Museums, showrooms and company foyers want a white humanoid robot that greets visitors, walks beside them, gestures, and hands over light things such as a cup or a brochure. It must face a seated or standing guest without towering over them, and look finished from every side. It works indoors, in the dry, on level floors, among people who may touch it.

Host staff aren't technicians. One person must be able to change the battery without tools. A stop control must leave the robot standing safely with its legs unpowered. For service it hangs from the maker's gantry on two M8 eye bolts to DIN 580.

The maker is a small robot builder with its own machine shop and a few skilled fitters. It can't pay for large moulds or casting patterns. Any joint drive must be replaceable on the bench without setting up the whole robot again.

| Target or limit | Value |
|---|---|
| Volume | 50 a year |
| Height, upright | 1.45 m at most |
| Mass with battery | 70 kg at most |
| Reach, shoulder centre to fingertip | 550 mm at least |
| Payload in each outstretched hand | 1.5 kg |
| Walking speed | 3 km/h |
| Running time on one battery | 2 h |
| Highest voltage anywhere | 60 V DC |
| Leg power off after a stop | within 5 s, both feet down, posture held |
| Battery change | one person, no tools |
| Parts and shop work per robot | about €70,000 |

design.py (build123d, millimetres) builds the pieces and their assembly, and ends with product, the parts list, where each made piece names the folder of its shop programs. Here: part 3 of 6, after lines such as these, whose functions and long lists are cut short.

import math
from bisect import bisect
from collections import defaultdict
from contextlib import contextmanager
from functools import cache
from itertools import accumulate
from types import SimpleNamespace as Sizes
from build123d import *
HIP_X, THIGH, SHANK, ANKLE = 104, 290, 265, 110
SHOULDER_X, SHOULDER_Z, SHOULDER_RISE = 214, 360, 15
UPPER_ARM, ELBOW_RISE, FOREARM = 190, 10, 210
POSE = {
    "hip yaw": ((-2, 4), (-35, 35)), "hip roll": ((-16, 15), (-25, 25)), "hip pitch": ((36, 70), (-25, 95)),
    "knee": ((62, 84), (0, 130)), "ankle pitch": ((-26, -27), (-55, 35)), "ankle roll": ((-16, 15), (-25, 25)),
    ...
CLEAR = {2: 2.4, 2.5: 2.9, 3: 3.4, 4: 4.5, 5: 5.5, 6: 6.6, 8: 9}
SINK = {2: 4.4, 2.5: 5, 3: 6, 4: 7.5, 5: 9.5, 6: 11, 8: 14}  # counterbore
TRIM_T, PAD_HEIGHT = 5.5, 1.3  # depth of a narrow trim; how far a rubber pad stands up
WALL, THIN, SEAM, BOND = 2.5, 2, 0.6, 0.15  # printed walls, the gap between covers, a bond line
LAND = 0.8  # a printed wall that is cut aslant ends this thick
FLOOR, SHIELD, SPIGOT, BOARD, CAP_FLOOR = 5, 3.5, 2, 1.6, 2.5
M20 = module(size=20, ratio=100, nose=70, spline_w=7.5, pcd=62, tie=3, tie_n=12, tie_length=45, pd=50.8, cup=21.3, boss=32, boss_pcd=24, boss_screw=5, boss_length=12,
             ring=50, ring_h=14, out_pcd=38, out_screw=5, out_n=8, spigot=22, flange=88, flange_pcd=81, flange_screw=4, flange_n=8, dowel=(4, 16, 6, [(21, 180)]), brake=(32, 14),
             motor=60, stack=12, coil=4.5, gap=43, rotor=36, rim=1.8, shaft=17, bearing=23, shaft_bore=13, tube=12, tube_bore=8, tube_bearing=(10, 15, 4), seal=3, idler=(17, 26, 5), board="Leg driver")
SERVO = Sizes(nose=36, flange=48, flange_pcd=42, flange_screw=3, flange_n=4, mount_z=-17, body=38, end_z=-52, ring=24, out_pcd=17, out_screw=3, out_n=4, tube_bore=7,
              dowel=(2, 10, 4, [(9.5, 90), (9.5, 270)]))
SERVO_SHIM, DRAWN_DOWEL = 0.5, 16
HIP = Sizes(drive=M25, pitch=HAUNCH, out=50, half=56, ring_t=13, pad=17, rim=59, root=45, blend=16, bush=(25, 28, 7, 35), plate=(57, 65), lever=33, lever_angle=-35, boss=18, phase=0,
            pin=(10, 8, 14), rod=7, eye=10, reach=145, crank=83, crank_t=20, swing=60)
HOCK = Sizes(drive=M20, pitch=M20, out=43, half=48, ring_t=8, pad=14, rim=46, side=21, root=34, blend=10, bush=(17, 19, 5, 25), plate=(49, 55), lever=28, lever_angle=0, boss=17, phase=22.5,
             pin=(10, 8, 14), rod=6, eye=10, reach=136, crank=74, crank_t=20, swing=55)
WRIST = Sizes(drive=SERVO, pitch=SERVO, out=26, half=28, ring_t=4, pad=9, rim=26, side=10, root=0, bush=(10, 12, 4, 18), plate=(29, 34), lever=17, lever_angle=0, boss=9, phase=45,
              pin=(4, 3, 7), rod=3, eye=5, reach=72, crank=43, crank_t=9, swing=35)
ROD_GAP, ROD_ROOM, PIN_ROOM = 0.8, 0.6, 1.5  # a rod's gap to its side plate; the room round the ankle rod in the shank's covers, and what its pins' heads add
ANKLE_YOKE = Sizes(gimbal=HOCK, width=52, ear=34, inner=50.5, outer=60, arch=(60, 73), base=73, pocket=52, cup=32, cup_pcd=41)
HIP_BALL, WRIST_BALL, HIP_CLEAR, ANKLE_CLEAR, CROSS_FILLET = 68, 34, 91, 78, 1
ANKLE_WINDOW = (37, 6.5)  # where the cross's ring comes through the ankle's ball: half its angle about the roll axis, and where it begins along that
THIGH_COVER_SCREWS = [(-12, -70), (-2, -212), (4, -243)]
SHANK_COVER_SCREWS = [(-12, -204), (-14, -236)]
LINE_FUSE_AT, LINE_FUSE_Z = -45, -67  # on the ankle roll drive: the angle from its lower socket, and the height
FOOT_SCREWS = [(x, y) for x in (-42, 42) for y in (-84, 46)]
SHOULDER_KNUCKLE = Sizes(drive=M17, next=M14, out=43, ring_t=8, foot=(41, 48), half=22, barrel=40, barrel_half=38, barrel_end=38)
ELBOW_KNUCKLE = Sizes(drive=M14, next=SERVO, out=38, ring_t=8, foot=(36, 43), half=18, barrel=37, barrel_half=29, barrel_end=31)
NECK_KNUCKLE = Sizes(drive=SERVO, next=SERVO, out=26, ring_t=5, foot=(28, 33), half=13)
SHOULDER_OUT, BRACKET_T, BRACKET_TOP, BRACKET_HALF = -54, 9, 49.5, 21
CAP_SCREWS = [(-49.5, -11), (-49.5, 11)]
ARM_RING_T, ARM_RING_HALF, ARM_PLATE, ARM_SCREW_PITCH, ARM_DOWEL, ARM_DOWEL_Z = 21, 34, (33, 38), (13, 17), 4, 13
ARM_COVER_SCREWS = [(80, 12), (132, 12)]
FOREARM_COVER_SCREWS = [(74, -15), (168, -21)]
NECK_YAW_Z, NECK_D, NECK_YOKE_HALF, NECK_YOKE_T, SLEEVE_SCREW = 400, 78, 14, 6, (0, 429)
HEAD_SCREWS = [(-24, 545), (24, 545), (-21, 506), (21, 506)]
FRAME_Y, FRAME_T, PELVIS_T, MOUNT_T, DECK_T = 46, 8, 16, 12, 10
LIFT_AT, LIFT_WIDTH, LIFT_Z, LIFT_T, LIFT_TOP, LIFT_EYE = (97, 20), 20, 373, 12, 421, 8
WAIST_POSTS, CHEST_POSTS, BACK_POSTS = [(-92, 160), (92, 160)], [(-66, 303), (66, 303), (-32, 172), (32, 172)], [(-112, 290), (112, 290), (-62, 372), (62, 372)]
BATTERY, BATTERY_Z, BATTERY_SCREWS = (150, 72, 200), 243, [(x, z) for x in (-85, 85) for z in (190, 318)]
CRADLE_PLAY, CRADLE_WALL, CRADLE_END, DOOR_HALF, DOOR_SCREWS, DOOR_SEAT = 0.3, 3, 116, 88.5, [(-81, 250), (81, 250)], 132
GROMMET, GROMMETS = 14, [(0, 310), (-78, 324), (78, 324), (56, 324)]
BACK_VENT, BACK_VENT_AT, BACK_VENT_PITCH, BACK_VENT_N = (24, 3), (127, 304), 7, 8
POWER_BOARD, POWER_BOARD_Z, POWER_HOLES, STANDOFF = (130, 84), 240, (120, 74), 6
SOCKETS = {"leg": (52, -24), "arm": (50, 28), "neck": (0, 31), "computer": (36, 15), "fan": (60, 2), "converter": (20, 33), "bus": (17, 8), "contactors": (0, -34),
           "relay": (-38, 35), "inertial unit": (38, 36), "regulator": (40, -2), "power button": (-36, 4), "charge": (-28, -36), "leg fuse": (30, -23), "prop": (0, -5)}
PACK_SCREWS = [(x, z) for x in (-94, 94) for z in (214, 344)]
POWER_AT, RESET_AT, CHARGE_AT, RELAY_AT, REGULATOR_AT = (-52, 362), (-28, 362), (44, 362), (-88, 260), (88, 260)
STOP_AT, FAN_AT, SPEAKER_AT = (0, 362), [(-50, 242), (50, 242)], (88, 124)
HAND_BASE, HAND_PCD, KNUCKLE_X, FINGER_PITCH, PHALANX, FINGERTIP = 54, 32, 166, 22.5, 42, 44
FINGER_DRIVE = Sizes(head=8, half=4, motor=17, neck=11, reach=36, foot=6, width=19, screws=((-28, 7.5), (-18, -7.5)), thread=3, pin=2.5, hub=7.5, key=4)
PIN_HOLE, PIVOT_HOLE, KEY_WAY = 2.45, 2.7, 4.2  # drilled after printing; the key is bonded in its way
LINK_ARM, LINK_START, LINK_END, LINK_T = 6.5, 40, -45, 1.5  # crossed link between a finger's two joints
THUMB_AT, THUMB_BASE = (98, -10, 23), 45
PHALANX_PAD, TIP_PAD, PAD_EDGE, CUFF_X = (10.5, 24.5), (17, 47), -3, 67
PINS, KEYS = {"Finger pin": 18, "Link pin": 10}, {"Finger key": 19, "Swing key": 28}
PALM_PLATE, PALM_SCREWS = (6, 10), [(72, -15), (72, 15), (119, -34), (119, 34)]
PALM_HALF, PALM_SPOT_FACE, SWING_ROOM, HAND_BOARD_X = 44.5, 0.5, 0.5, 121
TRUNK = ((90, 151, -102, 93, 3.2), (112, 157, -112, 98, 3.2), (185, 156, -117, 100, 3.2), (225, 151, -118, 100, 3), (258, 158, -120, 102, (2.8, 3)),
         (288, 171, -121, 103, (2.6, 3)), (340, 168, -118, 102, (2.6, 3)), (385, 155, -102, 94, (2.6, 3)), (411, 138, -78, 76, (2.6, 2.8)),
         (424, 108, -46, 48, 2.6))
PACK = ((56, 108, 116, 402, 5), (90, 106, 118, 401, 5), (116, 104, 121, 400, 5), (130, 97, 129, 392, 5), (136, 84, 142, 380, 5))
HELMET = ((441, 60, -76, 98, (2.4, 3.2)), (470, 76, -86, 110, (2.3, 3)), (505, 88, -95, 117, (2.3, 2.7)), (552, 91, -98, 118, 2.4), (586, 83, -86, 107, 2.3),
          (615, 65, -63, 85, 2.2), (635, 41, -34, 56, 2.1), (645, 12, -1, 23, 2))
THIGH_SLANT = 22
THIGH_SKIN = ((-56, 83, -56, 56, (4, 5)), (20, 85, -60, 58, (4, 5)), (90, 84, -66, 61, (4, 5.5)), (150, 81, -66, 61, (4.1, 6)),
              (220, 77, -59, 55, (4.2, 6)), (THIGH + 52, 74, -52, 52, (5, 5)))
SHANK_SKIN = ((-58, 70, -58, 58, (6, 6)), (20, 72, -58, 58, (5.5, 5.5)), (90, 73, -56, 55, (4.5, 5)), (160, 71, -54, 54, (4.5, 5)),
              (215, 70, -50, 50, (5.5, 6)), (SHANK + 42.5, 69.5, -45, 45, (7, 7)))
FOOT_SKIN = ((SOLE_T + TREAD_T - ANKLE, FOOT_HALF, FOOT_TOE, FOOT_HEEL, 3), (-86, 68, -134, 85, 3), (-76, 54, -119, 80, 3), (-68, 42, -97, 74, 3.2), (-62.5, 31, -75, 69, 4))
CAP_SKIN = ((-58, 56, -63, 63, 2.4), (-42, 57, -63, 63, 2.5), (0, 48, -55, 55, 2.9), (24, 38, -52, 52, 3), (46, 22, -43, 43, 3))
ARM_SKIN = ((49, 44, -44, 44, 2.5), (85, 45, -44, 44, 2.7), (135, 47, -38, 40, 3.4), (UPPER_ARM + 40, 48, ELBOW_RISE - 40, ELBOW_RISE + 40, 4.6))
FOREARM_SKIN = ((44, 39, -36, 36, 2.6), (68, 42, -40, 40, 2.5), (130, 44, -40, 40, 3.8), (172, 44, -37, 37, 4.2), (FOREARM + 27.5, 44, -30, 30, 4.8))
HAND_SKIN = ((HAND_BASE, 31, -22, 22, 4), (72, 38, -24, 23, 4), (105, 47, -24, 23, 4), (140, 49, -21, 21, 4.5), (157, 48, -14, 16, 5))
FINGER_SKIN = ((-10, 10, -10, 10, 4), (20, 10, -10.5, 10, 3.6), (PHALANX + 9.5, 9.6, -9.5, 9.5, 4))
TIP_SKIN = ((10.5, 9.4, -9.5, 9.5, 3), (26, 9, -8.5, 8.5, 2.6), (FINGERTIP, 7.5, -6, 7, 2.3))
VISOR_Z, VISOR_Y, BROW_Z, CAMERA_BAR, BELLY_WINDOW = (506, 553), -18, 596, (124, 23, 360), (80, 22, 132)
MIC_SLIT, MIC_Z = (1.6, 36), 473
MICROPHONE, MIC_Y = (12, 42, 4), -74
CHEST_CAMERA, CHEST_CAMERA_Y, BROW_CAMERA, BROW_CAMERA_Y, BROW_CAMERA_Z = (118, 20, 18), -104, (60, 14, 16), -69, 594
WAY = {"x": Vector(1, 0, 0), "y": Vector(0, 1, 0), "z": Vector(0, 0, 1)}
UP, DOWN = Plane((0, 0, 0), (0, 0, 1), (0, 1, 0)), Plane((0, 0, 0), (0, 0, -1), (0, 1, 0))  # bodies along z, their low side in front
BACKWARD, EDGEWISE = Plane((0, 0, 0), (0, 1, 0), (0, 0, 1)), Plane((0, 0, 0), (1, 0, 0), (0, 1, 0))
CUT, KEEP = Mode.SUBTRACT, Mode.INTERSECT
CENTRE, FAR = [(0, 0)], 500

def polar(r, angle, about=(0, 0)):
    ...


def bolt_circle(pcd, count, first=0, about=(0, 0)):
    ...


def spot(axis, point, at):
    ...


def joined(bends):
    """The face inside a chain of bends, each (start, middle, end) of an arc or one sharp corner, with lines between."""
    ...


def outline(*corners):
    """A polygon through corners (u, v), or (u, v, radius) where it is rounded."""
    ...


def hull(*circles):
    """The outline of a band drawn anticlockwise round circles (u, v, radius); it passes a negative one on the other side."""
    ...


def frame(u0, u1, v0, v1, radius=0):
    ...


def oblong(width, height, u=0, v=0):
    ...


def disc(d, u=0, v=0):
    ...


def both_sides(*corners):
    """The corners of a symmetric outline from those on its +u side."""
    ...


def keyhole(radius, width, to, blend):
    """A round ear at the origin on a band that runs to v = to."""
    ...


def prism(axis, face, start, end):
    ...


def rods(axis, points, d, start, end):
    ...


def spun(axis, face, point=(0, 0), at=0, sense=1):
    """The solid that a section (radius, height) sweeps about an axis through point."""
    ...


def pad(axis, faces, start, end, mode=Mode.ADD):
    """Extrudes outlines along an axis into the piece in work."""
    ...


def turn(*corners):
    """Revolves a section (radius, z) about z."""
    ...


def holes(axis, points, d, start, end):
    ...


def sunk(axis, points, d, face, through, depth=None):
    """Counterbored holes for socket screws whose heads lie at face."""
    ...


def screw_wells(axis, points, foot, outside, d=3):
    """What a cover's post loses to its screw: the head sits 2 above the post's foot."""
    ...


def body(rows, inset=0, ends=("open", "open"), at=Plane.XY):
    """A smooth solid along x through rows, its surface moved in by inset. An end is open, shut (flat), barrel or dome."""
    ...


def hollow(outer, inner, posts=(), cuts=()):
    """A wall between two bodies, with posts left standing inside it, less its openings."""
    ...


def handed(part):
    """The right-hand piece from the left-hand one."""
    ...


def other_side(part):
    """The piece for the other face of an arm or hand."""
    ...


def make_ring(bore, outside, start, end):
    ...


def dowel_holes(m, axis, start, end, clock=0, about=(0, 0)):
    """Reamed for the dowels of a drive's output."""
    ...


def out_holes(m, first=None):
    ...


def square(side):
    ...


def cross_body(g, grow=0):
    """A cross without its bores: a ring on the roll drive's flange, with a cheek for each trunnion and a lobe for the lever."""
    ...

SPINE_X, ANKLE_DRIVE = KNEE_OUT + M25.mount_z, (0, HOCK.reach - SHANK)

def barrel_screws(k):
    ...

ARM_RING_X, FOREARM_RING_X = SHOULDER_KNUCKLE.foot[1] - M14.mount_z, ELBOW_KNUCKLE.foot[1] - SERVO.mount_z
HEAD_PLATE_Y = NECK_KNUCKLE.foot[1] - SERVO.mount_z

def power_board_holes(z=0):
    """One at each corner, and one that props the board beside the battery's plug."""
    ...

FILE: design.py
def make_display():
    with BuildPart() as display:
        add(hollow(helmet(2 * THIN + 2 * BOND), helmet(2 * THIN + 1.5)))
        add(visor_field(-1), mode=KEEP)
    return display.part


def make_speaker():
    with BuildPart() as speaker:
        turn((0, 1.5), (11, 0.5), (11, 0), (14, 0), (14, 2), (8, 3), (8, 5), (0, 5))
    return speaker.part


def make_stop_button():
    """16 mm panel hole, 30 mm mushroom; the panel's face is z = 0."""
    with BuildPart() as button:
        turn((0, -28), (8, -28), (8, 0), (11, 0), (11, 5), (7, 6), (7, 10), (15, 11), (15, 16, 3), (8, 19), (0, 19.5))
    return button.part


def make_power_button():
    with BuildPart() as button:
        turn((0, -28), (8, -28), (8, 0), (9, 0), (9, 1), (8, 1.6), (6.2, 1.6), (6, 1.2), (0, 1.2))
    return button.part


def make_charge_socket():
    with BuildPart() as socket:
        turn((0, -16), (8, -16), (8, 0), (9.5, 0), (9.5, 1.5), (8, 2), (6.2, 2), (6.2, -8), (0, -8))
    return socket.part


def clip_height(loom):
    return loom.d / 2 + 1.2


def make_cable_clip(loom, half):
    """A saddle that is stuck on z = 0, for a loom along x; half: half the width of its foot."""
    r, height = loom.d / 2 + 0.9, clip_height(loom)
    with BuildPart() as clip:
        pad("z", frame(-6, 6, -half, half, 2), 0, 1)
        pad("x", hull((0, height, r), (-r, 1, 0), (r, 1, 0)), -3, 3)
        holes("x", [(0, height)], loom.d + 0.2, -3, 3)
    return clip.part


def make_grommet():
    """Its slit membrane closes round the leads, and is drawn open"""
    r = GROMMET / 2
    with BuildPart() as grommet:
        turn((3, 0), (r - 0.5, 0), (r, 0.5), (r, FRAME_T), (r + 1.5, FRAME_T), (r + 1.5, FRAME_T + 1), (3, FRAME_T + 1))
    return grommet.part


def make_microphone():
    """Its foam gasket and mesh are at z = 0, in front of two capsules."""
    width, height, depth = MICROPHONE
    with BuildPart() as unit:
        pad("z", frame(-width / 2, width / 2, -height / 2, height / 2, 2), 0, depth)
        pad("z", oblong(3, MIC_SLIT[1] + 1), 0, 1, CUT)
    return unit.part


def make_line_fuse():
    """Drawn in the ankle roll drive's frame; its pad of foam tape lies on the motor housing."""
    with BuildPart() as holder:
        pad("x", frame(-7, 7, LINE_FUSE_Z - 3, LINE_FUSE_Z + 3, 1.5), M20.body / 2 - 2, M20.body / 2 + 5)
        holes("z", CENTRE, M20.body, 0, -FAR)
    return holder.part


def make_panel_nut():
    return make_ring(16, 21, -WALL - 4, -WALL)


def make_hand_board():
    with BuildPart() as unit:
        pad("z", frame(-13, 13, -19, 19, 2), 0, 5)
    return unit.part


def make_power_board():
    width, height = POWER_BOARD
    with BuildPart() as pcb:
        pad("z", frame(-width / 2, width / 2, -height / 2, height / 2, 3), 0, BOARD)
        holes("z", power_board_holes(), 3.2, 0, BOARD)
        holes("z", both_sides(SOCKETS["leg fuse"]), 2.4, 0, BOARD)  # for the fuse holders' pegs
    return pcb.part


# ================================================================ trunk covers
SHOULDER = Pos(SHOULDER_X, 0, SHOULDER_Z) * Rot(0, -SHOULDER_RISE, 0)  # the left shoulder's centre, x along its pitch axis
RING_FROM, RING_TO, FRAME_OUT, BACK_SEAM = -71, -59.5, FRAME_Y + FRAME_T, -9
COLLAR = ((0, 296, 60), (66, 338, 60), (76, 400, 80), (88, 440))
CHEST_HEM = ((44, 98, 16), (82, 216, 40), (140, 250, 80), (200, 254))
PANEL_EDGE = ((200, 105), (65, 105, 5), (90, 178, 30), (130, 196, 60), (200, 198))
CHEST_CREASE, BELLY_BEZEL = ((50, 90), (55, 165, 200), (84, 280, 200), (98, 440)), ((42, 116, 6), (48, 147.5, 5))
# Seen along the shoulder's axis: what the back's opening loses, so that it ends in a land
BACK_LAND = ((40, -63), (53.5, -57, 22), (60.5, -24), (40, -24))
LOUVRES, PANE, RELIEF = 4, 1.5, 0.7  # slots in the waist; thickness of a camera's pane; depth of a groove or step in a skin


@cache
def trunk(inset):
    return body(TRUNK, inset, ("shut", "shut"), UP)


def beyond_shoulders(start):
    left = prism("x", frame(-150, 150, -150, 150), start, 60).moved(SHOULDER)
    return [left, left.mirror(Plane.YZ)]


def neck_dish(grow):
    return spun("z", outline((0, 397 - grow), (52 + grow, 397 - grow, 14 + grow), (72 + grow, 432), (0, 432)), (0, -8))


def collar_field(grow=0):
    return prism("y", outline(*both_sides(*[(x + grow * bool(x), z - grow, *r) for x, z, *r in COLLAR])), -FAR, 26 + grow)


@cache
def trunk_wall():
    posts = rods("y", CHEST_POSTS, 10, -FRAME_OUT, -FAR) + rods("y", BACK_POSTS, 10, FRAME_OUT, FAR)
    return hollow(trunk(0).cut(neck_dish(0)), trunk(WALL).cut(neck_dish(WALL)), posts, beyond_shoulders(RING_FROM - 0.3))


@cache
def make_chest():
    width, height, z = BELLY_WINDOW
    with BuildPart() as chest:
        add(trunk_wall())
        add(hollow(trunk(-RELIEF), trunk(1)).cut(neck_dish(0)) & prism("y", outline(*both_sides(*CHEST_CREASE)), -FAR, 0))
        add(prism("y", outline(*both_sides(*BELLY_BEZEL)), -150, -100).cut(trunk(0.8)), mode=CUT)
        pad("y", outline(*both_sides(*CHEST_HEM, (200, 450))), -FAR, BACK_SEAM - SEAM / 2, KEEP)
        add([collar_field(BOND), prism("y", frame(-width / 2, width / 2, z - height / 2, z + height / 2, 5), -FAR, -60),
             *rods("y", CHEST_POSTS, 2.3, -FRAME_OUT + 1, -FRAME_OUT - 12)], mode=CUT)
    return chest.part


@cache
def make_collar():
    width, height, z = CAMERA_BAR
    with BuildPart() as collar:
        add(trunk_wall())
        add(collar_field(), mode=KEEP)
        add([prism("y", oblong(width, height, 0, z), -FAR, -60), *rods("z", CENTRE, NECK_D + 3, 380, 440)], mode=CUT)
    return collar.part


@cache
def make_back():
    with BuildPart() as back:
        add(trunk_wall())
        pad("y", frame(-200, 200, CHEST_HEM[-1][1], 450), BACK_SEAM + SEAM / 2, FAR, KEEP)
        add([*rods("z", CENTRE, NECK_D + 3, 380, 440), collar_field(SEAM), pack_room(), *screw_wells("y", BACK_POSTS, FRAME_OUT, 150)], mode=CUT)
        pad("z", [square(LIFT_WIDTH + 2).moved(Pos(x, y)) for x, y in both_sides(LIFT_AT)], 400, 440, CUT)
        slots = both_sides(*[(BACK_VENT_AT[0], BACK_VENT_AT[1] + k * BACK_VENT_PITCH) for k in range(BACK_VENT_N)])
        pad("y", [oblong(*BACK_VENT, *point) for point in slots], FRAME_OUT, FAR, CUT)
        land = prism("x", outline(*BACK_LAND), RING_FROM - 2 * WALL, RING_TO).moved(SHOULDER)
        add([land, land.mirror(Plane.YZ)], mode=CUT)
    return back.part


def pack_room():
    return prism("y", frame(-101, 101, 128, 368, 30), 62, FAR)


def louvre_line(k):
    f = (k + 1) / (LOUVRES + 1)
    return [(a + (c - a) * f, b + (d - b) * f) for (a, b), (c, d) in zip(((76, 160), (93, 180), (122, 194), (144, 197)), ((66, 168), (86, 213), (118, 238), (144, 249)))]


def flank_grooves():
    """Shallow grooves carry the louvres' ribs on round the flanks."""
    bands = [prism("y", frame(x - 2, FAR, z - 1, z + 1), -FAR, FAR) for x, z in (louvre_line(k)[-1] for k in range(LOUVRES))]
    return [band.cut(trunk(WALL + BOND + 1)) for left in bands for band in (left, left.mirror(Plane.YZ))]


def louvre(k):
    """One slot of the ribbed vent at the waist; they fan out from the belly's edge."""
    line = louvre_line(k)
    top, under = ([(x - way * 0.8 * width, z + way * 1.3 * width) for (x, z), width in zip(line, (0.45, 1, 1, 1))] for way in (1, -1))  # narrower where they crowd
    return outline(top[0], (*top[1], 30), (*top[2], 50), top[3], under[3], (*under[2], 47), (*under[1], 27), under[0])


@cache
def waist_wall():
    slots = [prism("y", louvre(k), -FAR, FAR) for k in range(LOUVRES)]
    posts = rods("y", WAIST_POSTS, 10, -FRAME_OUT, -FAR) + rods("y", WAIST_POSTS, 10, FRAME_OUT, FAR) + rods("y", both_sides(SPEAKER_AT), 30, -90, -FAR)
    hips = rods("z", [(-HIP_X, 0), (HIP_X, 0)], 124, 60, 100)
    return hollow(trunk(WALL + BOND), trunk(2 * WALL + BOND), posts, [prism("z", frame(-FAR, FAR, -FAR, FAR), 262, FAR), *hips, *slots, *(s.mirror(Plane.YZ) for s in slots)]).cut(*flank_grooves())


@cache
def make_waist_front():
    with BuildPart() as waist:
        add(waist_wall())
        pad("y", frame(-FAR, FAR, 0, FAR), -FAR, BACK_SEAM - SEAM / 2, KEEP)
        add([prism("y", outline(*both_sides((43, 118, 8), (68, 212, 30), (120, 270))), -FAR, -60), *screw_wells("y", WAIST_POSTS, -FRAME_OUT, -150),
             *rods("y", both_sides(SPEAKER_AT), 23, -FAR, -60)], mode=CUT)
    return waist.part


@cache
def make_waist_back():
    with BuildPart() as waist:
        add(waist_wall())
        pad("y", frame(-FAR, FAR, 0, FAR), BACK_SEAM + SEAM / 2, FAR, KEEP)
        add([prism("y", frame(-86, 86, 128, 360, 12), 62, FAR), prism("y", frame(-101, 101, 176, 360, 12), 62, FAR), *screw_wells("y", WAIST_POSTS, FRAME_OUT, 150)], mode=CUT)
    return waist.part


@cache
def make_left_waist_panel():
    x, z = SPEAKER_AT
    grille = [prism("y", oblong(30, 1.8, x + 2 * k, z + 4.5 * k), -FAR, -60) for k in (-2, -1, 0, 1, 2)]
    with BuildPart() as panel:
        add(trunk_wall())
        pad("y", outline(*PANEL_EDGE), -FAR, 56, KEEP)
        add(grille + rods("x", [(-24, 142)], 7, 100, FAR), mode=CUT)
    return panel.part


def make_right_waist_panel():
    return handed(make_left_waist_panel())


@cache
def make_left_shoulder_ring():
    with BuildPart() as ring:
        add(trunk(0))
        add(prism("x", frame(-90, 90, -76, 90), RING_FROM + LAND, RING_TO).moved(SHOULDER), mode=KEEP)
        extrude(ring.faces().filter_by(GeomType.PLANE).sort_by(SortBy.AREA)[-1], LAND)  # the rim ends in a land
        add([s.moved(SHOULDER) for s in rods("x", CENTRE, 84, -80, -50) + screw_wells("x", ring_screws(), RING_FROM, -50)], mode=CUT)
    return ring.part


def ring_screws():
    return [(-41.5, 21), (41.5, 21)]


def make_right_shoulder_ring():
    return handed(make_left_shoulder_ring())


@cache
def make_crotch_cover():
    rows, top = ((38, 9, -84, -66, 3), (48, 16, -92, -60, 3), (68, 22, -97, -58, 3.4), (TRUNK[0][0] + WALL, 36, -97, -58, 3.6)), TRUNK[0][0] + WALL
    with BuildPart() as cover:
        add(body(rows, 0, ("shut", "open"), UP))
        add(body(rows, WALL, ("shut", "open"), UP), mode=CUT)
        holes("x", [(-84 + 2 * k, top - 12 - 6 * k) for k in range(5)], 2, -50, 50)
    return cover.part

@cache
def pack_wall():
    outer, inner = (body(PACK, inset, ("open", "shut"), BACKWARD) for inset in (0, WALL))
    back = FRAME_OUT + BATTERY[1]
    posts = rods("y", DOOR_SCREWS, 13, back, FAR) + [prism("y", oblong(120, 4, 0, z), back, FAR) for z in (212, 276)]  # the door's ribs keep the pack on its plug
    return hollow(outer.cut(trunk(-0.5)), inner, posts)


def door_field(grow):
    half, rise = DOOR_HALF + grow, BATTERY[2] / 2 + 1 + grow
    return prism("y", frame(-half, half, BATTERY_Z - rise, BATTERY_Z + rise, 22 + grow), 110, 150)


@cache
def make_battery_cover():
    with BuildPart() as cover:
        add(pack_wall())
        add([prism("y", frame(px - 4.5, px + 4.5, pz - 4.5, pz + 4.5, 4), FRAME_OUT, 130) for px, pz in PACK_SCREWS])
        add([door_field(0), *screw_wells("y", PACK_SCREWS, FRAME_OUT, 150), *rods("y", [STOP_AT, POWER_AT, RESET_AT, CHARGE_AT], 16.4, 110, 150)], mode=CUT)
    return cover.part


@cache
def make_battery_door():
    with BuildPart() as door:
        add(pack_wall())
        add(door_field(-SEAM), mode=KEEP)
        holes("y", DOOR_SCREWS, CLEAR[4], 110, 150)
        holes("y", DOOR_SCREWS, 9, DOOR_SEAT, 150)
        pad("y", [oblong(90, 3, 0, 160 + 9 * k) for k in range(5)], 125, 150, CUT)
    return door.part


@cache
def make_camera_window():
    """An even pane with a bezel round each outer lens; its rim holds the camera close behind it."""
    (width, height, z), (long, high, _) = CAMERA_BAR, CHEST_CAMERA
    lenses = both_sides(((long - high) / 2, z))
    with BuildPart() as window:
        add(trunk(0.8))
        pad("y", oblong(width - 2 * BOND, height - 2 * BOND, 0, z), -FAR, CHEST_CAMERA_Y + 8, KEEP)
        add([trunk(0) & prism("y", disc(19, *p) - disc(15, *p), -FAR, CHEST_CAMERA_Y) for p in lenses])
        add(trunk(0.8 + PANE) & prism("y", oblong(long - 1, high - 1, 0, z), -FAR, 0), mode=CUT)
        pad("y", oblong(long + 2 * BOND, high + 2 * BOND, 0, z), CHEST_CAMERA_Y, 0, CUT)
    return window.part


@cache
def make_belly_window():
    width, height, z = BELLY_WINDOW
    with BuildPart() as window:
        pad("y", frame(-width / 2 + BOND, width / 2 - BOND, z - height / 2 + BOND, z + height / 2 - BOND, 5), -112, -108)
    return window.part


# ================================================================ head covers
MASK_EDGE = ((-FAR, 430), (-22, 430), (-30, 480, 40), (-42, VISOR_Z[0] - 0.5, 4), (-FAR, VISOR_Z[0] - 0.5))
NAPE_EDGE = ((FAR, 470), (124, 470), (36, 438), (-16, 430), (-22, 486, 40), (14, 524, 40), (34, VISOR_Z[1] - 6, 10), (FAR, VISOR_Z[1] - 6))
EAR_POD, EAR_RECESS, BEZEL, BRIM = ((0, 445), (66, 445), (91, 480, 60), (100, 499, 2), (91, 516), (0, 516)), 3, (2.5, 1.2), 9  # the ear seen from in front; width and rise of the brow's bezel; height of the helmet's brim
BROW_BAND = ((0, -FAR), (62, -FAR), (52, -56, 30), (56, 36, 40), (34, 76), (30, 70), (47, 32, 36), (38, -48, 16), (0, -60))


@cache
def helmet(inset):
    return body(HELMET, inset, ("open", "shut"), UP)


@cache
def helmet_wall():
    return hollow(helmet(0), helmet(THIN))


def visor_field(grow=0):
    return prism("x", frame(-FAR, VISOR_Y + grow, VISOR_Z[0] - grow, VISOR_Z[1] + grow, 20 + grow), -FAR, FAR)


def brow_field(grow=0):
    return prism("y", oblong(74 + 2 * grow, 23 + 2 * grow, 0, BROW_Z), -FAR, -60)


@cache
def brow_band():
    """The field of the trim that runs round the forehead camera and back over the crown."""
    return prism("z", outline(*both_sides(*BROW_BAND[1:])), 560, 660) & prism("y", outline(*both_sides((36, 579, 16), (60, 610, 30), (72, 660))), -FAR, FAR)


@cache
def make_head_liner():
    width, height, _ = MICROPHONE
    posts = rods("y", HEAD_SCREWS, 10, HEAD_PLATE_Y, FAR) + [prism("y", frame(-width / 2, width / 2, MIC_Z - height / 2, MIC_Z + height / 2, 2), MIC_Y, -FAR)]
    with BuildPart() as liner:
        add(hollow(helmet(THIN + BOND), helmet(2 * THIN + BOND), posts))
        pad("x", outline((-FAR, HELMET[0][0] + 2), (44, HELMET[0][0] + 2), (124, 472), (124, VISOR_Z[1] + 14), (-FAR, VISOR_Z[1] + 14)), -FAR, FAR, KEEP)
        add([visor_field(BOND), *screw_wells("y", HEAD_SCREWS, HEAD_PLATE_Y, 150)], mode=CUT)
        pad("y", oblong(MIC_SLIT[0] + 1, MIC_SLIT[1] + 1, 0, MIC_Z), -FAR, 0, CUT)  # the sound's duct from the mask's slit to the microphone's seat
    return liner.part


@cache
def make_visor():
    with BuildPart() as visor:
        add(hollow(helmet(THIN + BOND), helmet(2 * THIN + BOND)))
        add(visor_field(), mode=KEEP)
    return visor.part


@cache
def make_face_mask():
    with BuildPart() as mask:
        add(helmet_wall())
        pad("x", outline(*MASK_EDGE), -FAR, FAR, KEEP)
        pad("y", oblong(*MIC_SLIT, 0, MIC_Z), -FAR, 0, CUT)  # microphone slit
    return mask.part


@cache
def make_left_nape():
    """Lies round the ear and the back of the head."""
    ear = outline((-8, 452, 4), (-10, 484, 20), (18, 514, 10), (44, 508, 8), (30, 456, 6))
    with BuildPart() as nape:
        add(helmet_wall())
        pad("x", outline(*NAPE_EDGE), SEAM / 2, FAR, KEEP)
        pad("x", ear, -FAR, FAR, CUT)
        holes("y", HEAD_SCREWS[1::2], SINK[3] + 0.2, 0, FAR)  # with these screws out, the head's shell lifts off as one
    return nape.part


@cache
def make_left_ear():
    with BuildPart() as ear:
        pad("y", outline(*EAR_POD), -FAR, FAR)
        add(prism("x", outline((6, 462, 3), (12, 486, 3), (32, 493, 3), (23, 464, 3)), 0, FAR).cut(prism("y", outline(*EAR_POD), -FAR, FAR).moved(Pos(-EAR_RECESS, 0, 0))), mode=CUT)
        add(helmet(THIN), mode=CUT)
        pad("x", outline((-7.5, 452.5, 4), (-9.5, 484, 20), (18, 513.4, 10), (43.4, 507.6, 8), (29.6, 456.4, 6)), 0, FAR, KEEP)
        pad("x", hull((15, 483, 1.5), (26, 487, 1.5)), 0, FAR, CUT)
    return ear.part


def make_right_nape():
    return handed(make_left_nape())


def make_right_ear():
    return handed(make_left_ear())


@cache
def make_helmet():
    with BuildPart() as dome:
        add(helmet_wall())
        add(hollow(helmet(-RELIEF), helmet(1)) & prism("z", square(FAR), VISOR_Z[1], VISOR_Z[1] + BRIM))
        pad("z", frame(-FAR, FAR, -FAR, FAR), VISOR_Z[1] + 0.5, 660, KEEP)
        add(brow_band(), mode=CUT)
    return dome.part


@cache
def make_brow_trim():
    with BuildPart() as trim:
        add(hollow(helmet(0), helmet(TRIM_T)))
        add(hollow(helmet(-BEZEL[1]), helmet(1)) & brow_field(BEZEL[0]))
        add(brow_band(), mode=KEEP)
        add(brow_field(BOND), mode=CUT)
    return trim.part


@cache
def make_brow_window():
    """An even pane with a bezel round each lens; its rim holds the camera close behind it."""
    long, high, _ = BROW_CAMERA
    lenses = both_sides(((long - high) / 2, BROW_CAMERA_Z))
    with BuildPart() as window:
        add(helmet(0.5))
        add(brow_field(), mode=KEEP)
        add([helmet(0) & prism("y", disc(17, *p) - disc(14, *p), -FAR, BROW_CAMERA_Y + 4) for p in lenses])
        add(helmet(0.5 + PANE) & prism("y", oblong(long + 6, high + 4, 0, BROW_CAMERA_Z + 1), -FAR, BROW_CAMERA_Y + 3), mode=CUT)
        pad("y", oblong(long + 2 * BOND, high + 2 * BOND, 0, BROW_CAMERA_Z), BROW_CAMERA_Y + 2, 0, CUT)
    return window.part


def make_neck_sleeve():
    r, top = NECK_D / 2, HELMET[0][0] + 9
    with BuildPart() as sleeve:
        turn((r - THIN, NECK_YAW_Z - 5), (r, NECK_YAW_Z - 5), (r, top), (r - THIN, top))
        side = NECK_KNUCKLE.out + NECK_YOKE_T
        for way in (-1, 1):
            pad("x", disc(10, *SLEEVE_SCREW), way * side, way * (r - 1))
            add(screw_wells("x", [SLEEVE_SCREW], way * side, way * 50), mode=CUT)
        pad("y", frame(-27, 27, NECK_YAW_Z + 24, 500, 12), 0, 60, CUT)  # room for the roll drive when it looks up
    return sleeve.part


# ================================================================ leg covers, drawn for the left leg
KNEE_HALF, KNEE_FOLD = 51, POSE["knee"][1][1]
THIGH_SEAM = ((64, 80), (64, -84, 40), (22, -128, 50), (-8, -168, 60), (-12, -400))
SHANK_SEAM = ((-8, 80), (-14, -40, 80), (-24, -200, 80), (-24, -400))


def half_field(seam, side):
    """All on one side of a seam that runs down the front."""
    return outline(*[(x + side * SEAM / 2, *rest) for x, *rest in seam], (side * 200, -400), (side * 200, 80))


def side_posts(points, foot):
    return rods("x", points, 9, foot, FAR) + rods("x", points, 9, -foot, -FAR)


def side_wells(points, foot):
    return screw_wells("x", points, foot, 120) + screw_wells("x", points, -foot, -120)


@cache
def thigh(inset):
    return body(THIGH_SKIN, inset, ("barrel", "barrel"), DOWN)


def hip_room():
    return prism("x", hull((0, 0, HIP_CLEAR), (0, 60, HIP_CLEAR)), -63, 63) & prism("y", frame(-62, 62, -HIP_CLEAR - 2, 200, 30), -FAR, FAR)


@cache
def thigh_wall():
    calf = polar(62, KNEE_FOLD, polar(170, KNEE_FOLD - 90, (0, -THIGH)))
    knee = prism("x", outline((-90, -THIGH - 70), (120, -THIGH - 70), (120, calf[1]), calf, (-18, 66 - THIGH, 40), (-90, 2 - THIGH)), -KNEE_HALF - 2, KNEE_HALF + 2)
    return hollow(thigh(0), thigh(WALL), side_posts(THIGH_COVER_SCREWS, HIP.plate[1]), [hip_room(), knee, *side_wells(THIGH_COVER_SCREWS, HIP.plate[1])])


def hip_rim(grow=0):
    return prism("x", frame(-FAR, FAR, -66 - grow, 90), 59, 72.5 + grow)


def knee_rim(grow=0):
    return prism("x", frame(-FAR, FAR, -400, 30 - THIGH + grow), 40, 65 + grow)


def aslant(shell):
    """A thigh's shell is longer than the printer's room, and is drawn as it leans there."""
    with BuildPart() as laid:
        add(shell.rotate(Axis.X, THIGH_SLANT))
    return laid.part


@cache
def make_left_thigh_outer():
    with BuildPart() as cover:
        add(thigh_wall())
        pad("y", half_field(THIGH_SEAM, 1), -FAR, FAR, KEEP)
        add([hip_rim(BOND), knee_rim(BOND)], mode=CUT)
    return aslant(cover.part)


@cache
def make_left_thigh_inner():
    with BuildPart() as cover:
        add(thigh_wall())
        pad("y", half_field(THIGH_SEAM, -1), -FAR, FAR, KEEP)
        add(hip_rim(SEAM), mode=CUT)
        holes("x", [polar(36, angle, (0, -THIGH)) for angle in (-100, -80)], 3, -KNEE_HALF, -FAR)
    return aslant(cover.part)


@cache
def make_left_hip_trim():
    with BuildPart() as trim:
        add(hollow(thigh(0), thigh(TRIM_T), (), [hip_room()]))
        add(hip_rim(), mode=KEEP)
        pad("x", hull((0, 0, 47.6), (0, -100, 47.6)), 0, HIP.plate[1] + 0.4, CUT)  # clears the side plate and the rod's eye
        holes("x", CENTRE, 2 * (HIP.lever + HIP.eye) + 1, 0, FAR)
    return trim.part


@cache
def make_left_knee_trim():
    with BuildPart() as trim:
        add(thigh_wall())
        add(knee_rim(), mode=KEEP)
    return trim.part


@cache
def make_left_thigh_lid():
    with BuildPart() as lid:
        add(thigh(-THIN))
        pad("x", hull((0, -20, 30), (0, 12 - THIGH, 17)), 0, -FAR, KEEP)
        holes("x", THIGH_COVER_SCREWS, SINK[3] + 0.2, 0, -FAR)
        add(thigh(-BOND), mode=CUT)
        oval = lambda grow: hull((0, -24, 22 + grow), (0, 16 - THIGH, 10 + grow))
        add(prism("x", oval(1.6) - oval(0), -60, -100).cut(thigh(RELIEF - THIN)), mode=CUT)
    return lid.part


@cache
def shank(inset):
    return body(SHANK_SKIN, inset, ("barrel", "barrel"), DOWN)


def thigh_sweep(grow):
    """What the thigh's cheeks sweep on both sides of the shank as the knee folds."""
    far = polar(63 + grow, -KNEE_FOLD, polar(160, 90 - KNEE_FOLD))
    shape = hull((-90, 40 - grow, 0), (0, 0, 54 + grow), (*far, 0), (140, 90, 0), (-90, 90, 0))
    return [prism("x", shape, way * (KNEE_HALF - grow), way * FAR) for way in (-1, 1)]


def rod_sweep():
    """Shallow recesses inside the calf's wall, where the ankle rod's eyes and pin heads swing"""
    g = HOCK
    eye, head = g.lever + g.eye + ROD_ROOM, g.lever + g.pin[2] / 2 + ROD_ROOM
    side = g.plate[1] + ROD_GAP + g.rod + ROD_ROOM
    top = side + PIN_ROOM
    swept = outline((0, g.plate[1]), (eye, g.plate[1]), (eye, side, 1), (head, top), (0, top))
    calf = prism("x", frame(0, FAR, -FAR, FAR), -FAR, FAR)
    return [spun("x", swept, centre, sense=way) & calf for centre in (ANKLE_DRIVE, (0, -SHANK)) for way in (-1, 1)]


@cache
def shank_wall():
    ankle = prism("x", hull((0, -SHANK, ANKLE_CLEAR), (0, -SHANK - 60, ANKLE_CLEAR)), -53, 53) & prism("y", frame(-52, 52, -500, ANKLE_CLEAR + 2 - SHANK, 18), -FAR, FAR)
    cuts = [ankle, *rod_sweep(), *rods("x", CENTRE, 88, -FAR, FAR), *side_wells(SHANK_COVER_SCREWS, HOCK.plate[1])]
    return hollow(shank(0).cut(*thigh_sweep(0)), shank(WALL).cut(*thigh_sweep(WALL)), side_posts(SHANK_COVER_SCREWS, HOCK.plate[1]), cuts)


@cache
def make_left_shank_outer():
    with BuildPart() as cover:
        add(shank_wall())
        pad("y", half_field(SHANK_SEAM, 1), -FAR, FAR, KEEP)
    return cover.part


@cache
def make_left_shank_inner():
    with BuildPart() as cover:
        add(shank_wall())
        pad("y", half_field(SHANK_SEAM, -1), -FAR, FAR, KEEP)
    return cover.part


@cache
def make_left_shank_lid():
    with BuildPart() as lid:
        add(shank(-THIN))
        pad("x", hull((0, -118, 20), (0, 2 - SHANK, 24)), 0, -FAR, KEEP)
        holes("x", SHANK_COVER_SCREWS, SINK[3] + 0.2, 0, -FAR)
        add(shank(-BOND), mode=CUT)
    return lid.part


def make_right_thigh_outer():
    return handed(make_left_thigh_outer())


def make_right_thigh_inner():
    return handed(make_left_thigh_inner())


def make_right_hip_trim():
    return handed(make_left_hip_trim())


def make_right_knee_trim():
    return handed(make_left_knee_trim())


def make_right_thigh_lid():
    return handed(make_left_thigh_lid())


def make_right_shank_outer():
    return handed(make_left_shank_outer())


def make_right_shank_inner():
    return handed(make_left_shank_inner())


def make_right_shank_lid():
    return handed(make_left_shank_lid())


def ball_radius(g):
    return HIP_BALL if g is HIP else WRIST_BALL


def ball_section(g, inset):
    """Radius against height along the roll axis of the cover round a gimbal's cross."""
    if g is HOCK:
        return outline((0, -60), (33 - inset, -60), (49 - inset, -24, 50), (49 - inset, 24, 50), (33 - inset, 60), (0, 60))
    r = ball_radius(g) - inset
    return joined([[Vector(0, -r), Vector(r, 0), Vector(0, r)]])


def make_ball_half(g, side):
    """One side of the ball round a hip, ankle or wrist cross."""
    lever, rib = polar(g.lever, g.lever_angle), g.out + g.drive.mount_z + 0.5
    web = outline((-side * FAR, -FAR), (side * FAR, -FAR), (side * 5, 0), (side * FAR, FAR), (-side * FAR, FAR)) if g is HIP else disc(FAR)  # the hip's rib ends square, short of the cheek
    ends, slot = {HIP.out: (88, (62, 9, 0, -1)), HOCK.out: (76, (44, 6, 0, -2.5)), WRIST.out: (40, (42, 5))}[g.out]
    with BuildPart() as half:
        add(spun("y", ball_section(g, 0)))
        add(spun("y", ball_section(g, THIN)).cut(prism("y", web, rib, rib + (9 if g is HIP else 3))), mode=CUT)  # a rib is bonded to the cross's rim
        pad("x", frame(-g.out - 6 * (g is not HOCK), g.out + 6 * (g is not HOCK), -FAR, FAR), side * BOND / 2, side * g.half, KEEP)
        holes("y", CENTRE, ends, -FAR, FAR)
        add(cross_body(g, BOND), mode=CUT)
        if g is HOCK:  # the window for the cross's cheek ends in a land
            angle, start = ANKLE_WINDOW
            pad("y", outline((0, 0), polar(side * FAR, -angle), polar(side * FAR, angle)), start, g.out + g.drive.mount_z + g.ring_t + BOND, CUT)
        else:
            holes("x", CENTRE, 2 * math.sqrt((ball_radius(g) - THIN) ** 2 - (g.half - LAND) ** 2), side * (g.half - 2 * LAND), side * FAR)
        trunnion = g.bush[0] / 2 + 1.5
        pad("x", hull((0, 0, trunnion), (*lever, g.boss / 2 + 0.5)) if side > 0 else disc(2 * trunnion), 0, side * FAR, CUT)
        if g is HIP and side > 0:
            pad("x", hull((0, 0, 34), (26, -36, 6), (30, -19, 9)), 0, FAR, CUT)  # clears the cross's lobe, behind the thigh's cheek
        pad("z", oblong(*slot), 0, -FAR if g is HOCK else FAR, CUT)  # the lead's slot
    return half.part


def make_yoke_cap(y):
    """The domed boss on a hip or ankle yoke's ear."""
    r, lip = y.ear, y.pocket / 2 - BOND
    with BuildPart() as cap:
        turn((0, 9), (0.74 * r - 8, 8.2, 60), (0.74 * r, 6.4), (0.74 * r, 5.6), (0.74 * r + 0.8, 5.4), (0.74 * r + 0.8, 6.1), (r, 3, 3), (r, 0), (lip, 0), (lip, -1.5),
             (lip - 1.2, -1.5), (lip - 1.2, 3), (0.4 * r, 6.2), (0, 6.8))
    return cap.part


@cache
def make_foot_cover():
    y, floor = ANKLE_YOKE, FOOT_SKIN[0][0]
    outer, inner = (body(FOOT_SKIN, inset, ("open", "shut"), UP) for inset in (0, WALL))
    with BuildPart() as cover:
        add(hollow(outer, inner, rods("z", FOOT_SCREWS, 9, floor, 0)))
        add([prism("z", frame(-y.width / 2 - 1, y.width / 2 + 1, -y.outer - 1, y.outer + 1, 1), -80, 0), *rods("z", FOOT_SCREWS, 2.3, floor - 1, floor + 12)], mode=CUT)
    return cover.part


# ================================================================ arm covers
ARM_LINE = ((40, -1), (128, -2, 50), (168, -25, 40), (UPPER_ARM + 10, -38))
ARM_CRESCENT, ELBOW_CAP = ((70, -1), (128, -7, 45), (164, -27), (172, -25), (132, 4, 55)), 44
# The inner edge of an upper arm's cover ends in a land above and below the elbow: each as its outline seen along z, and its span
ELBOW_LANDS = ((((147, 39), (156, 37.4, 15), (163, 29.5), (147, 29.5)), (30, 45)), (((168, 39.4), (174.5, 37.3, 10), (179, 29.5), (168, 29.5)), (-35, -24)))


@cache
def make_shoulder_cap():
    gap = SHOULDER_KNUCKLE.barrel_half + 3
    outer, inner = (body(CAP_SKIN, inset, ("open", "shut")) for inset in (0, THIN))
    rim = prism("x", frame(-FAR, FAR, -FAR, FAR), -70, -44).cut(body(CAP_SKIN, 2 * THIN, ("open", "shut")))  # stiffens the narrow root
    with BuildPart() as cap:
        add(hollow(outer, inner.cut(rim), rods("z", CAP_SCREWS, 9, BRACKET_TOP, FAR)))
        pad("z", frame(-FAR, FAR, -FAR, FAR), SEAM / 2, FAR, KEEP)
        add([prism("y", frame(-51, FAR, -gap, gap, 12), -FAR, FAR), *screw_wells("z", CAP_SCREWS, BRACKET_TOP, 90)], mode=CUT)
        holes("y", [(-26, 51)], 3.5, 0, -FAR)
    return cap.part


def make_barrel_half(k):
    """Half of the barrel round a shoulder or elbow knuckle."""
    rows = ((-k.barrel, k.barrel_half, -k.barrel, k.barrel, 7), (14, k.barrel_half, -k.barrel, k.barrel, 4.5),
            (k.foot[1] + 0.6, k.barrel_half, -k.barrel_end, k.barrel_end, 2.4))
    outer, inner = (body(rows, inset, ("barrel", "open"), EDGEWISE) for inset in (0, 1.6))
    with BuildPart() as half:
        add(hollow(outer, inner, rods("y", barrel_screws(k), 7.5, k.half, FAR)))
        pad("y", frame(-FAR, FAR, -FAR, FAR), SEAM / 2, FAR, KEEP)
        add([*rods("z", CENTRE, k.drive.body + 3, -FAR, FAR), *rods("z", [(k.drive.body / 2 + 1, 0)], 7, -FAR, FAR), *screw_wells("y", barrel_screws(k), k.half, 60, 2.5)], mode=CUT)
    return half.part


def above_arm_line(lift):
    return outline(*[(x, z + lift, *r) for x, z, *r in ARM_LINE], (300, -80), (300, 90), (40, 90))


@cache
def arm_wall():
    k, foot = ELBOW_KNUCKLE, ARM_PLATE[1]
    ring = [(ARM_RING_X - ARM_RING_T / 2, 0)]
    outer, inner = (body(ARM_SKIN, inset, ("open", "barrel")) for inset in (0, THIN))
    posts = rods("y", ARM_COVER_SCREWS, 9, foot, FAR) + rods("y", ARM_COVER_SCREWS, 9, -foot, -FAR) + rods("z", ring, 9, -ARM_RING_HALF, -FAR)
    notch = prism("y", outline((UPPER_ARM - 10, -60), (300, -60), (300, 60), (UPPER_ARM - 90, 60), (UPPER_ARM - 44, -4, 30)), -k.barrel_half - 4, k.barrel_half + 4) \
        & prism("z", frame(UPPER_ARM - 72, 400, -k.barrel_half - 2, k.barrel_half + 2, 28), -FAR, FAR)
    folded = prism("x", frame(-45, 45, -44, 44, 38), FOREARM_SKIN[0][0] - 2, 110).moved(Pos(UPPER_ARM, 0, ELBOW_RISE) * Rot(0, -POSE["elbow"][1][1], 0))
    boss = rods("y", [(UPPER_ARM, ELBOW_RISE)], ELBOW_CAP, -FAR, FAR)
    wells = screw_wells("y", ARM_COVER_SCREWS, foot, 70, 2.5) + screw_wells("y", ARM_COVER_SCREWS, -foot, -70, 2.5) + screw_wells("z", ring, -ARM_RING_HALF, -70)
    crescent = prism("y", outline(*ARM_CRESCENT), -60, 60).cut(body(ARM_SKIN, RELIEF, ("open", "barrel")))
    return hollow(outer, inner, posts, [notch, folded, *boss, *wells, *crescent.solids()])


def make_elbow_cap():
    r = ELBOW_CAP / 2 - BOND
    with BuildPart() as cap:
        turn((0, 1.2), (r - 3, 1.2), (r - 1.5, 0), (r, 0), (r, 2.2), (r - 1.2, 3.2), (r - 3, 3.2), (r - 3.6, 2.8), (0, 2.8))
    return cap.part


@cache
def make_upper_arm_cover_a():
    with BuildPart() as cover:
        add(arm_wall())
        pad("y", above_arm_line(SEAM / 2), SEAM / 2, FAR, KEEP)
        for land, span in ELBOW_LANDS:
            pad("z", outline(*land), *span, CUT)
    return cover.part


def make_upper_arm_cover_b():
    return other_side(make_upper_arm_cover_a())


@cache
def make_upper_arm_underside():
    with BuildPart() as cover:
        add(arm_wall())
        pad("y", above_arm_line(-SEAM / 2), -FAR, FAR, CUT)
    return cover.part


@cache
def make_forearm_cover():
    foot, start = WRIST.plate[1], FOREARM_SKIN[0][0]
    outer, inner = (body(FOREARM_SKIN, inset, ("open", "barrel")) for inset in (0, THIN))
    with BuildPart() as cover:
        add(hollow(outer, inner, rods("y", FOREARM_COVER_SCREWS, 9, foot, FAR)))
        pad("y", frame(0, FAR, -FAR, FAR), SEAM / 2, FAR, KEEP)
        add([prism("z", frame(FOREARM - 46, 400, -28, 28, 24), -FAR, FAR), *screw_wells("y", FOREARM_COVER_SCREWS, foot, 70, 2.5),
             *(prism("x", square(120), *span).cut(body(FOREARM_SKIN, RELIEF, ("open", "barrel"))) for span in ((start + 20, start + 21.2), (FOREARM - 32, FOREARM + 40)))], mode=CUT)
    return cover.part


def make_forearm_cover_b():
    return other_side(make_forearm_cover())


def make_wrist_fork():
    """Straddles the wrist roll drive and carries the hand; drawn with the hand along x."""
    g, ear, boss = WRIST, 25, 16
    lens = lambda r, h: spun("z", outline((0, -h), (r, -h, h - 6), (r, h, h - 6), (0, h)))
    with BuildPart() as fork:
        add(lens(HAND_BASE + 1, 43))
        add(lens(47, 36.5), mode=CUT)
        add(prism("z", keyhole(ear, 30, HAND_BASE - 0.2, 14), -60, 60).rotate(Axis.Z, -90), mode=KEEP)
        pad("x", frame(-15.3, 15.3, -17, 17, 3), 46.5, HAND_BASE)
        pad("x", disc(HAND_PCD + 9), HAND_BASE - 2, HAND_BASE)
        for way in (-1, 1):
            face = g.out + SERVO_SHIM * (way < 0)
            add(spun("z", outline((0, face), (boss - 1, face), (boss, face + 1), (boss, 38), (0, 38)), sense=way))
            holes("z", out_holes(SERVO), CLEAR[SERVO.out_screw], way * 43, way * face)
            holes("z", CENTRE, 2 * boss - 6, way * 43, way * (g.out + 5))  # one well for the screws' heads and the dowels' ends
            holes("z", CENTRE, 34, way * 43, way * 41.5)
        dowel_holes(SERVO, "z", g.out, 43, 90)
        sunk("x", bolt_circle(HAND_PCD, 4, 45), 3, 38, HAND_BASE, 11)
        holes("x", CENTRE, 9, 40, HAND_BASE)
    return fork.part


def make_wrist_cap():
    with BuildPart() as cap:
        turn((0, 0), (17 - BOND, 0), (17 - BOND, 1.5), (10, 2.4, 40), (0, 2.6))
    return cap.part


# ================================================================ hand, drawn for the left: the palm faces -y, the thumb is at +z
FINGER_Z = [FINGER_PITCH * (1.5 - k) for k in range(4)]
BAND_X = 138


@cache
def hand(inset):
    return body(HAND_SKIN, inset, ("open", "shut"), EDGEWISE)


def thumb_room():
    x, y, z = THUMB_AT
    return prism("x", frame(-60, 5.8, 0, 70), x - 20, x + 20) & prism("y", frame(x - 17, x + 17, z - 17, 90, 14), -FAR, FAR)


@cache
def hand_wall():
    posts = rods("y", PALM_SCREWS, 7, PALM_PLATE[0], -FAR) + rods("y", PALM_SCREWS, 7, PALM_PLATE[1], FAR)
    slots = [prism("z", frame(KNUCKLE_X - 14, 200, -40, 10.5), z - 10.6, z + 10.6) for z in FINGER_Z]
    cuff = prism("x", square(120), CUFF_X, CUFF_X + 1.2).cut(hand(RELIEF))
    return hollow(hand(0), hand(THIN), posts, [thumb_room(), *slots, cuff])


@cache
def make_left_palm():
    with BuildPart() as palm:
        add(hand_wall())
        pad("y", frame(0, BAND_X - BOND, -FAR, FAR), PALM_PLATE[0] + 2 - SEAM / 2, -FAR, KEEP)
        holes("y", PALM_SCREWS, 1.8, PALM_PLATE[0], PALM_PLATE[0] - 10)
    return palm.part


@cache
def make_left_hand_back():
    with BuildPart() as back:
        add(hand_wall())
        pad("y", frame(0, BAND_X - BOND, -FAR, FAR), PALM_PLATE[0] + 2 + SEAM / 2, FAR, KEEP)
        add(screw_wells("y", PALM_SCREWS, PALM_PLATE[1], 40, 2), mode=CUT)
    return back.part


@cache
def make_knuckle_cover():
    with BuildPart() as cover:
        add(hand_wall())
        pad("x", frame(-FAR, FAR, -FAR, FAR), BAND_X, FAR, KEEP)
    return cover.part


def grip_pad(skin, field):
    """A rubber pad that is bonded on a skin, within a field."""
    with BuildPart() as grip:
        add(skin(-PAD_HEIGHT))
        add(field, mode=KEEP)
        add(skin(-BOND), mode=CUT)
    return grip.part


def palm_field():
    x, end = THUMB_AT[0] + 19, BAND_X - 3
    return prism("y", outline((78, -32, 6), (108, -42, 30), (end, -43, 4), (end, 41, 5), (x, 41, 5), (x, 3, 12), (78, 3, 5)), 0, -FAR)


def knuckle_field():
    return prism("y", frame(BAND_X + 2, KNUCKLE_X - 15, -39, 39, 4), 0, -FAR)


@cache
def make_left_palm_pad():
    return grip_pad(hand, palm_field())


def make_knuckle_pad():
    return grip_pad(hand, knuckle_field())


def make_right_palm():
    return other_side(make_left_palm())


def make_right_hand_back():
    return other_side(make_left_hand_back())


def make_right_palm_pad():
    return other_side(make_left_palm_pad())


def link_pins():
    """The crossed link's pin on the knuckle and its pin on the fingertip, each from its own joint."""
    return polar(LINK_ARM, LINK_START), polar(LINK_ARM, LINK_END)


def finger_field(start, end):
    return prism("y", oblong(end - start, 13, (start + end) / 2, 0), -FAR, PAD_EDGE)


@cache
def phalanx(inset):
    return body(FINGER_SKIN, inset, ("barrel", "barrel"), EDGEWISE)


@cache
def make_phalanx():
    f, inside = FINGER_DRIVE, FINGER_DRIVE.half + LINK_T + 0.6
    with BuildPart() as bone:
        add(phalanx(0))
        pad("z", outline((-20, -20), (9, -20), (11, -8.5), (PHALANX - 14, -8.5), (PHALANX - 19, -20), (80, -20), (80, 20), (PHALANX - 4, 20), (PHALANX - 9, 8), (4, 8), (-2, 20), (-20, 20)), -inside, inside, CUT)
        pad("z", hull((PHALANX, 0, 1.9), (PHALANX, 3.6, 3.6)), f.half + 0.2, inside + 1)  # keeps the fingertip off the link
        pad("z", square(KEY_WAY), -20, 20, CUT)
        holes("z", [(PHALANX, 0)], PIN_HOLE, -20, 20)
        holes("z", [polar(LINK_ARM, LINK_END - tip_angle(POSE["finger"][0][0]), (PHALANX, 0))], f.pin + 0.4, 0, 20)  # lets the link's pin in
    return bone.part


def tip_angle(bend):
    """How far the link bends the fingertip when the knuckle is bent by bend."""
    a, b = link_pins()
    length, a = math.dist(a, (PHALANX + b[0], b[1])), polar(LINK_ARM, LINK_START + bend)
    span, toward = math.dist(a, (PHALANX, 0)), math.degrees(math.atan2(a[1], a[0] - PHALANX)) % 360
    return LINK_END + 360 - toward - math.degrees(math.acos((span ** 2 + LINK_ARM ** 2 - length ** 2) / (2 * span * LINK_ARM)))


@cache
def fingertip(inset):
    return body(TIP_SKIN, inset, ("open", "dome"), EDGEWISE)


@cache
def make_fingertip():
    f = FINGER_DRIVE
    with BuildPart() as tip:
        add(fingertip(0))
        pad("z", hull((0, 0, 7), (4, -3.5, 5), (14, 0, 7.5)), -f.half - LINK_T - 0.4, f.half)
        holes("z", CENTRE, PIVOT_HOLE, -20, 20)
        holes("z", [link_pins()[1]], PIN_HOLE, -20, 20)
    return tip.part


def make_tip_pad():
    return grip_pad(fingertip, finger_field(*TIP_PAD))


def make_phalanx_pad():
    return grip_pad(phalanx, finger_field(*PHALANX_PAD))


def make_thumb_base():
    """Swings on the drive in the palm, about z, and houses the drive that bends the thumb, along x."""
    f, cheek = FINGER_DRIVE, FINGER_DRIVE.half + LINK_T + 1
    folds = [(15, -15, 14.9), (15, 17, 2), (12.5, 19), (14.5, 22, 1), (11.5, 25), (13, 28, 1), (10.5, 30), (10.5, THUMB_BASE - f.neck), (0, THUMB_BASE - f.neck)]
    near, foot, belly, side = f.neck - SWING_ROOM, f.foot + SWING_ROOM, f.motor - f.foot + SWING_ROOM, f.width / 2 + SWING_ROOM
    with BuildPart() as base:
        add(spun("x", outline((0, -15), *folds)))
        pad("z", outline((9.5, -9.5, 9), (9.5, 40), (-40, 40), (-40, -9.5)), -cheek, cheek, CUT)
        pad("z", outline((-near, -foot), (-near, near, near), (belly, near), (belly, 40), (-40, 40), (-40, -foot)), -side, side, CUT)  # what the swing drive's motor sweeps
        holes("x", CENTRE, f.motor + 0.2, KEY_WAY, THUMB_BASE)
        pad("z", square(KEY_WAY), -20, 20, CUT)
    return base.part

@cache
def make_thumb():
    f = FINGER_DRIVE
    with BuildPart() as thumb:
        add(fingertip(0))
        pad("z", hull((0, 0, 8.5), (12, 0, 7.5)), -KEYS["Finger key"] / 2, KEYS["Finger key"] / 2)
        pad("z", hull((0, 0, f.head + 1.2), (-30, 0, 30), (0, -20, 7)), -f.half - LINK_T - 0.7, f.half + 0.3, CUT)
        pad("z", square(KEY_WAY), -20, 20, CUT)
    return thumb.part


# ================================================================ links and joints
SIDES = (("right", -1, 0), ("left", 1, 1))
FRAME, JOINTS, LOOPS, COUPLES, DRIVES, JOINS = {}, [], [], [], [], []
FINGERS = ("index", "middle", "ring", "little")
TO_WRIST = Location(Plane((0, 0, 0), (0, 1, 0), (1, 0, 0)))  # a gimbal's or knuckle's x along y, its z along x
TO_ELBOW = Rot(-90, 0, 0)  # a knuckle's z along y


def world(place, point=(0, 0, 0)):
    return [round(v, 4) for v in (place * Pos(*point)).position]


def heading(place, way):
    return [round(v, 7) for v in (place * Pos(*way)).position - place.position]


def facing(axis, sense, point=(0, 0), at=0, clock=0):
    """The place of a round piece: its z along the axis, and its x clocked from the first axis of that view."""
    u, v = polar(1, clock)
    return Location(Plane(spot(axis, point, at), spot(axis, (u, v), 0), WAY[axis] * sense))


def hinge(name, on, moves, at, axis, angle=0, span=None, straight=0):
    """A joint at a place on one link; the moving link's frame is turned to angle, and lies as that place does at straight."""
    place = FRAME[on] * at
    FRAME[moves] = place * Location((0, 0, 0), axis, angle - straight)
    JOINTS.append({"name": name, "type": "hinge", "on": on, "moves": moves, "at": world(place), "axis": heading(place, axis)})
    if span:
        JOINTS[-1]["range"] = [round(end - angle, 2) for end in span]


def axis_of(side, joint, on, moves, at, axis, straight=0):
    (angles, span), s = POSE[joint], side + " " * bool(side)
    hinge(s + joint, on if on == "trunk" else s + on, s + moves, at, axis, angles[side == "left"], span, straight)
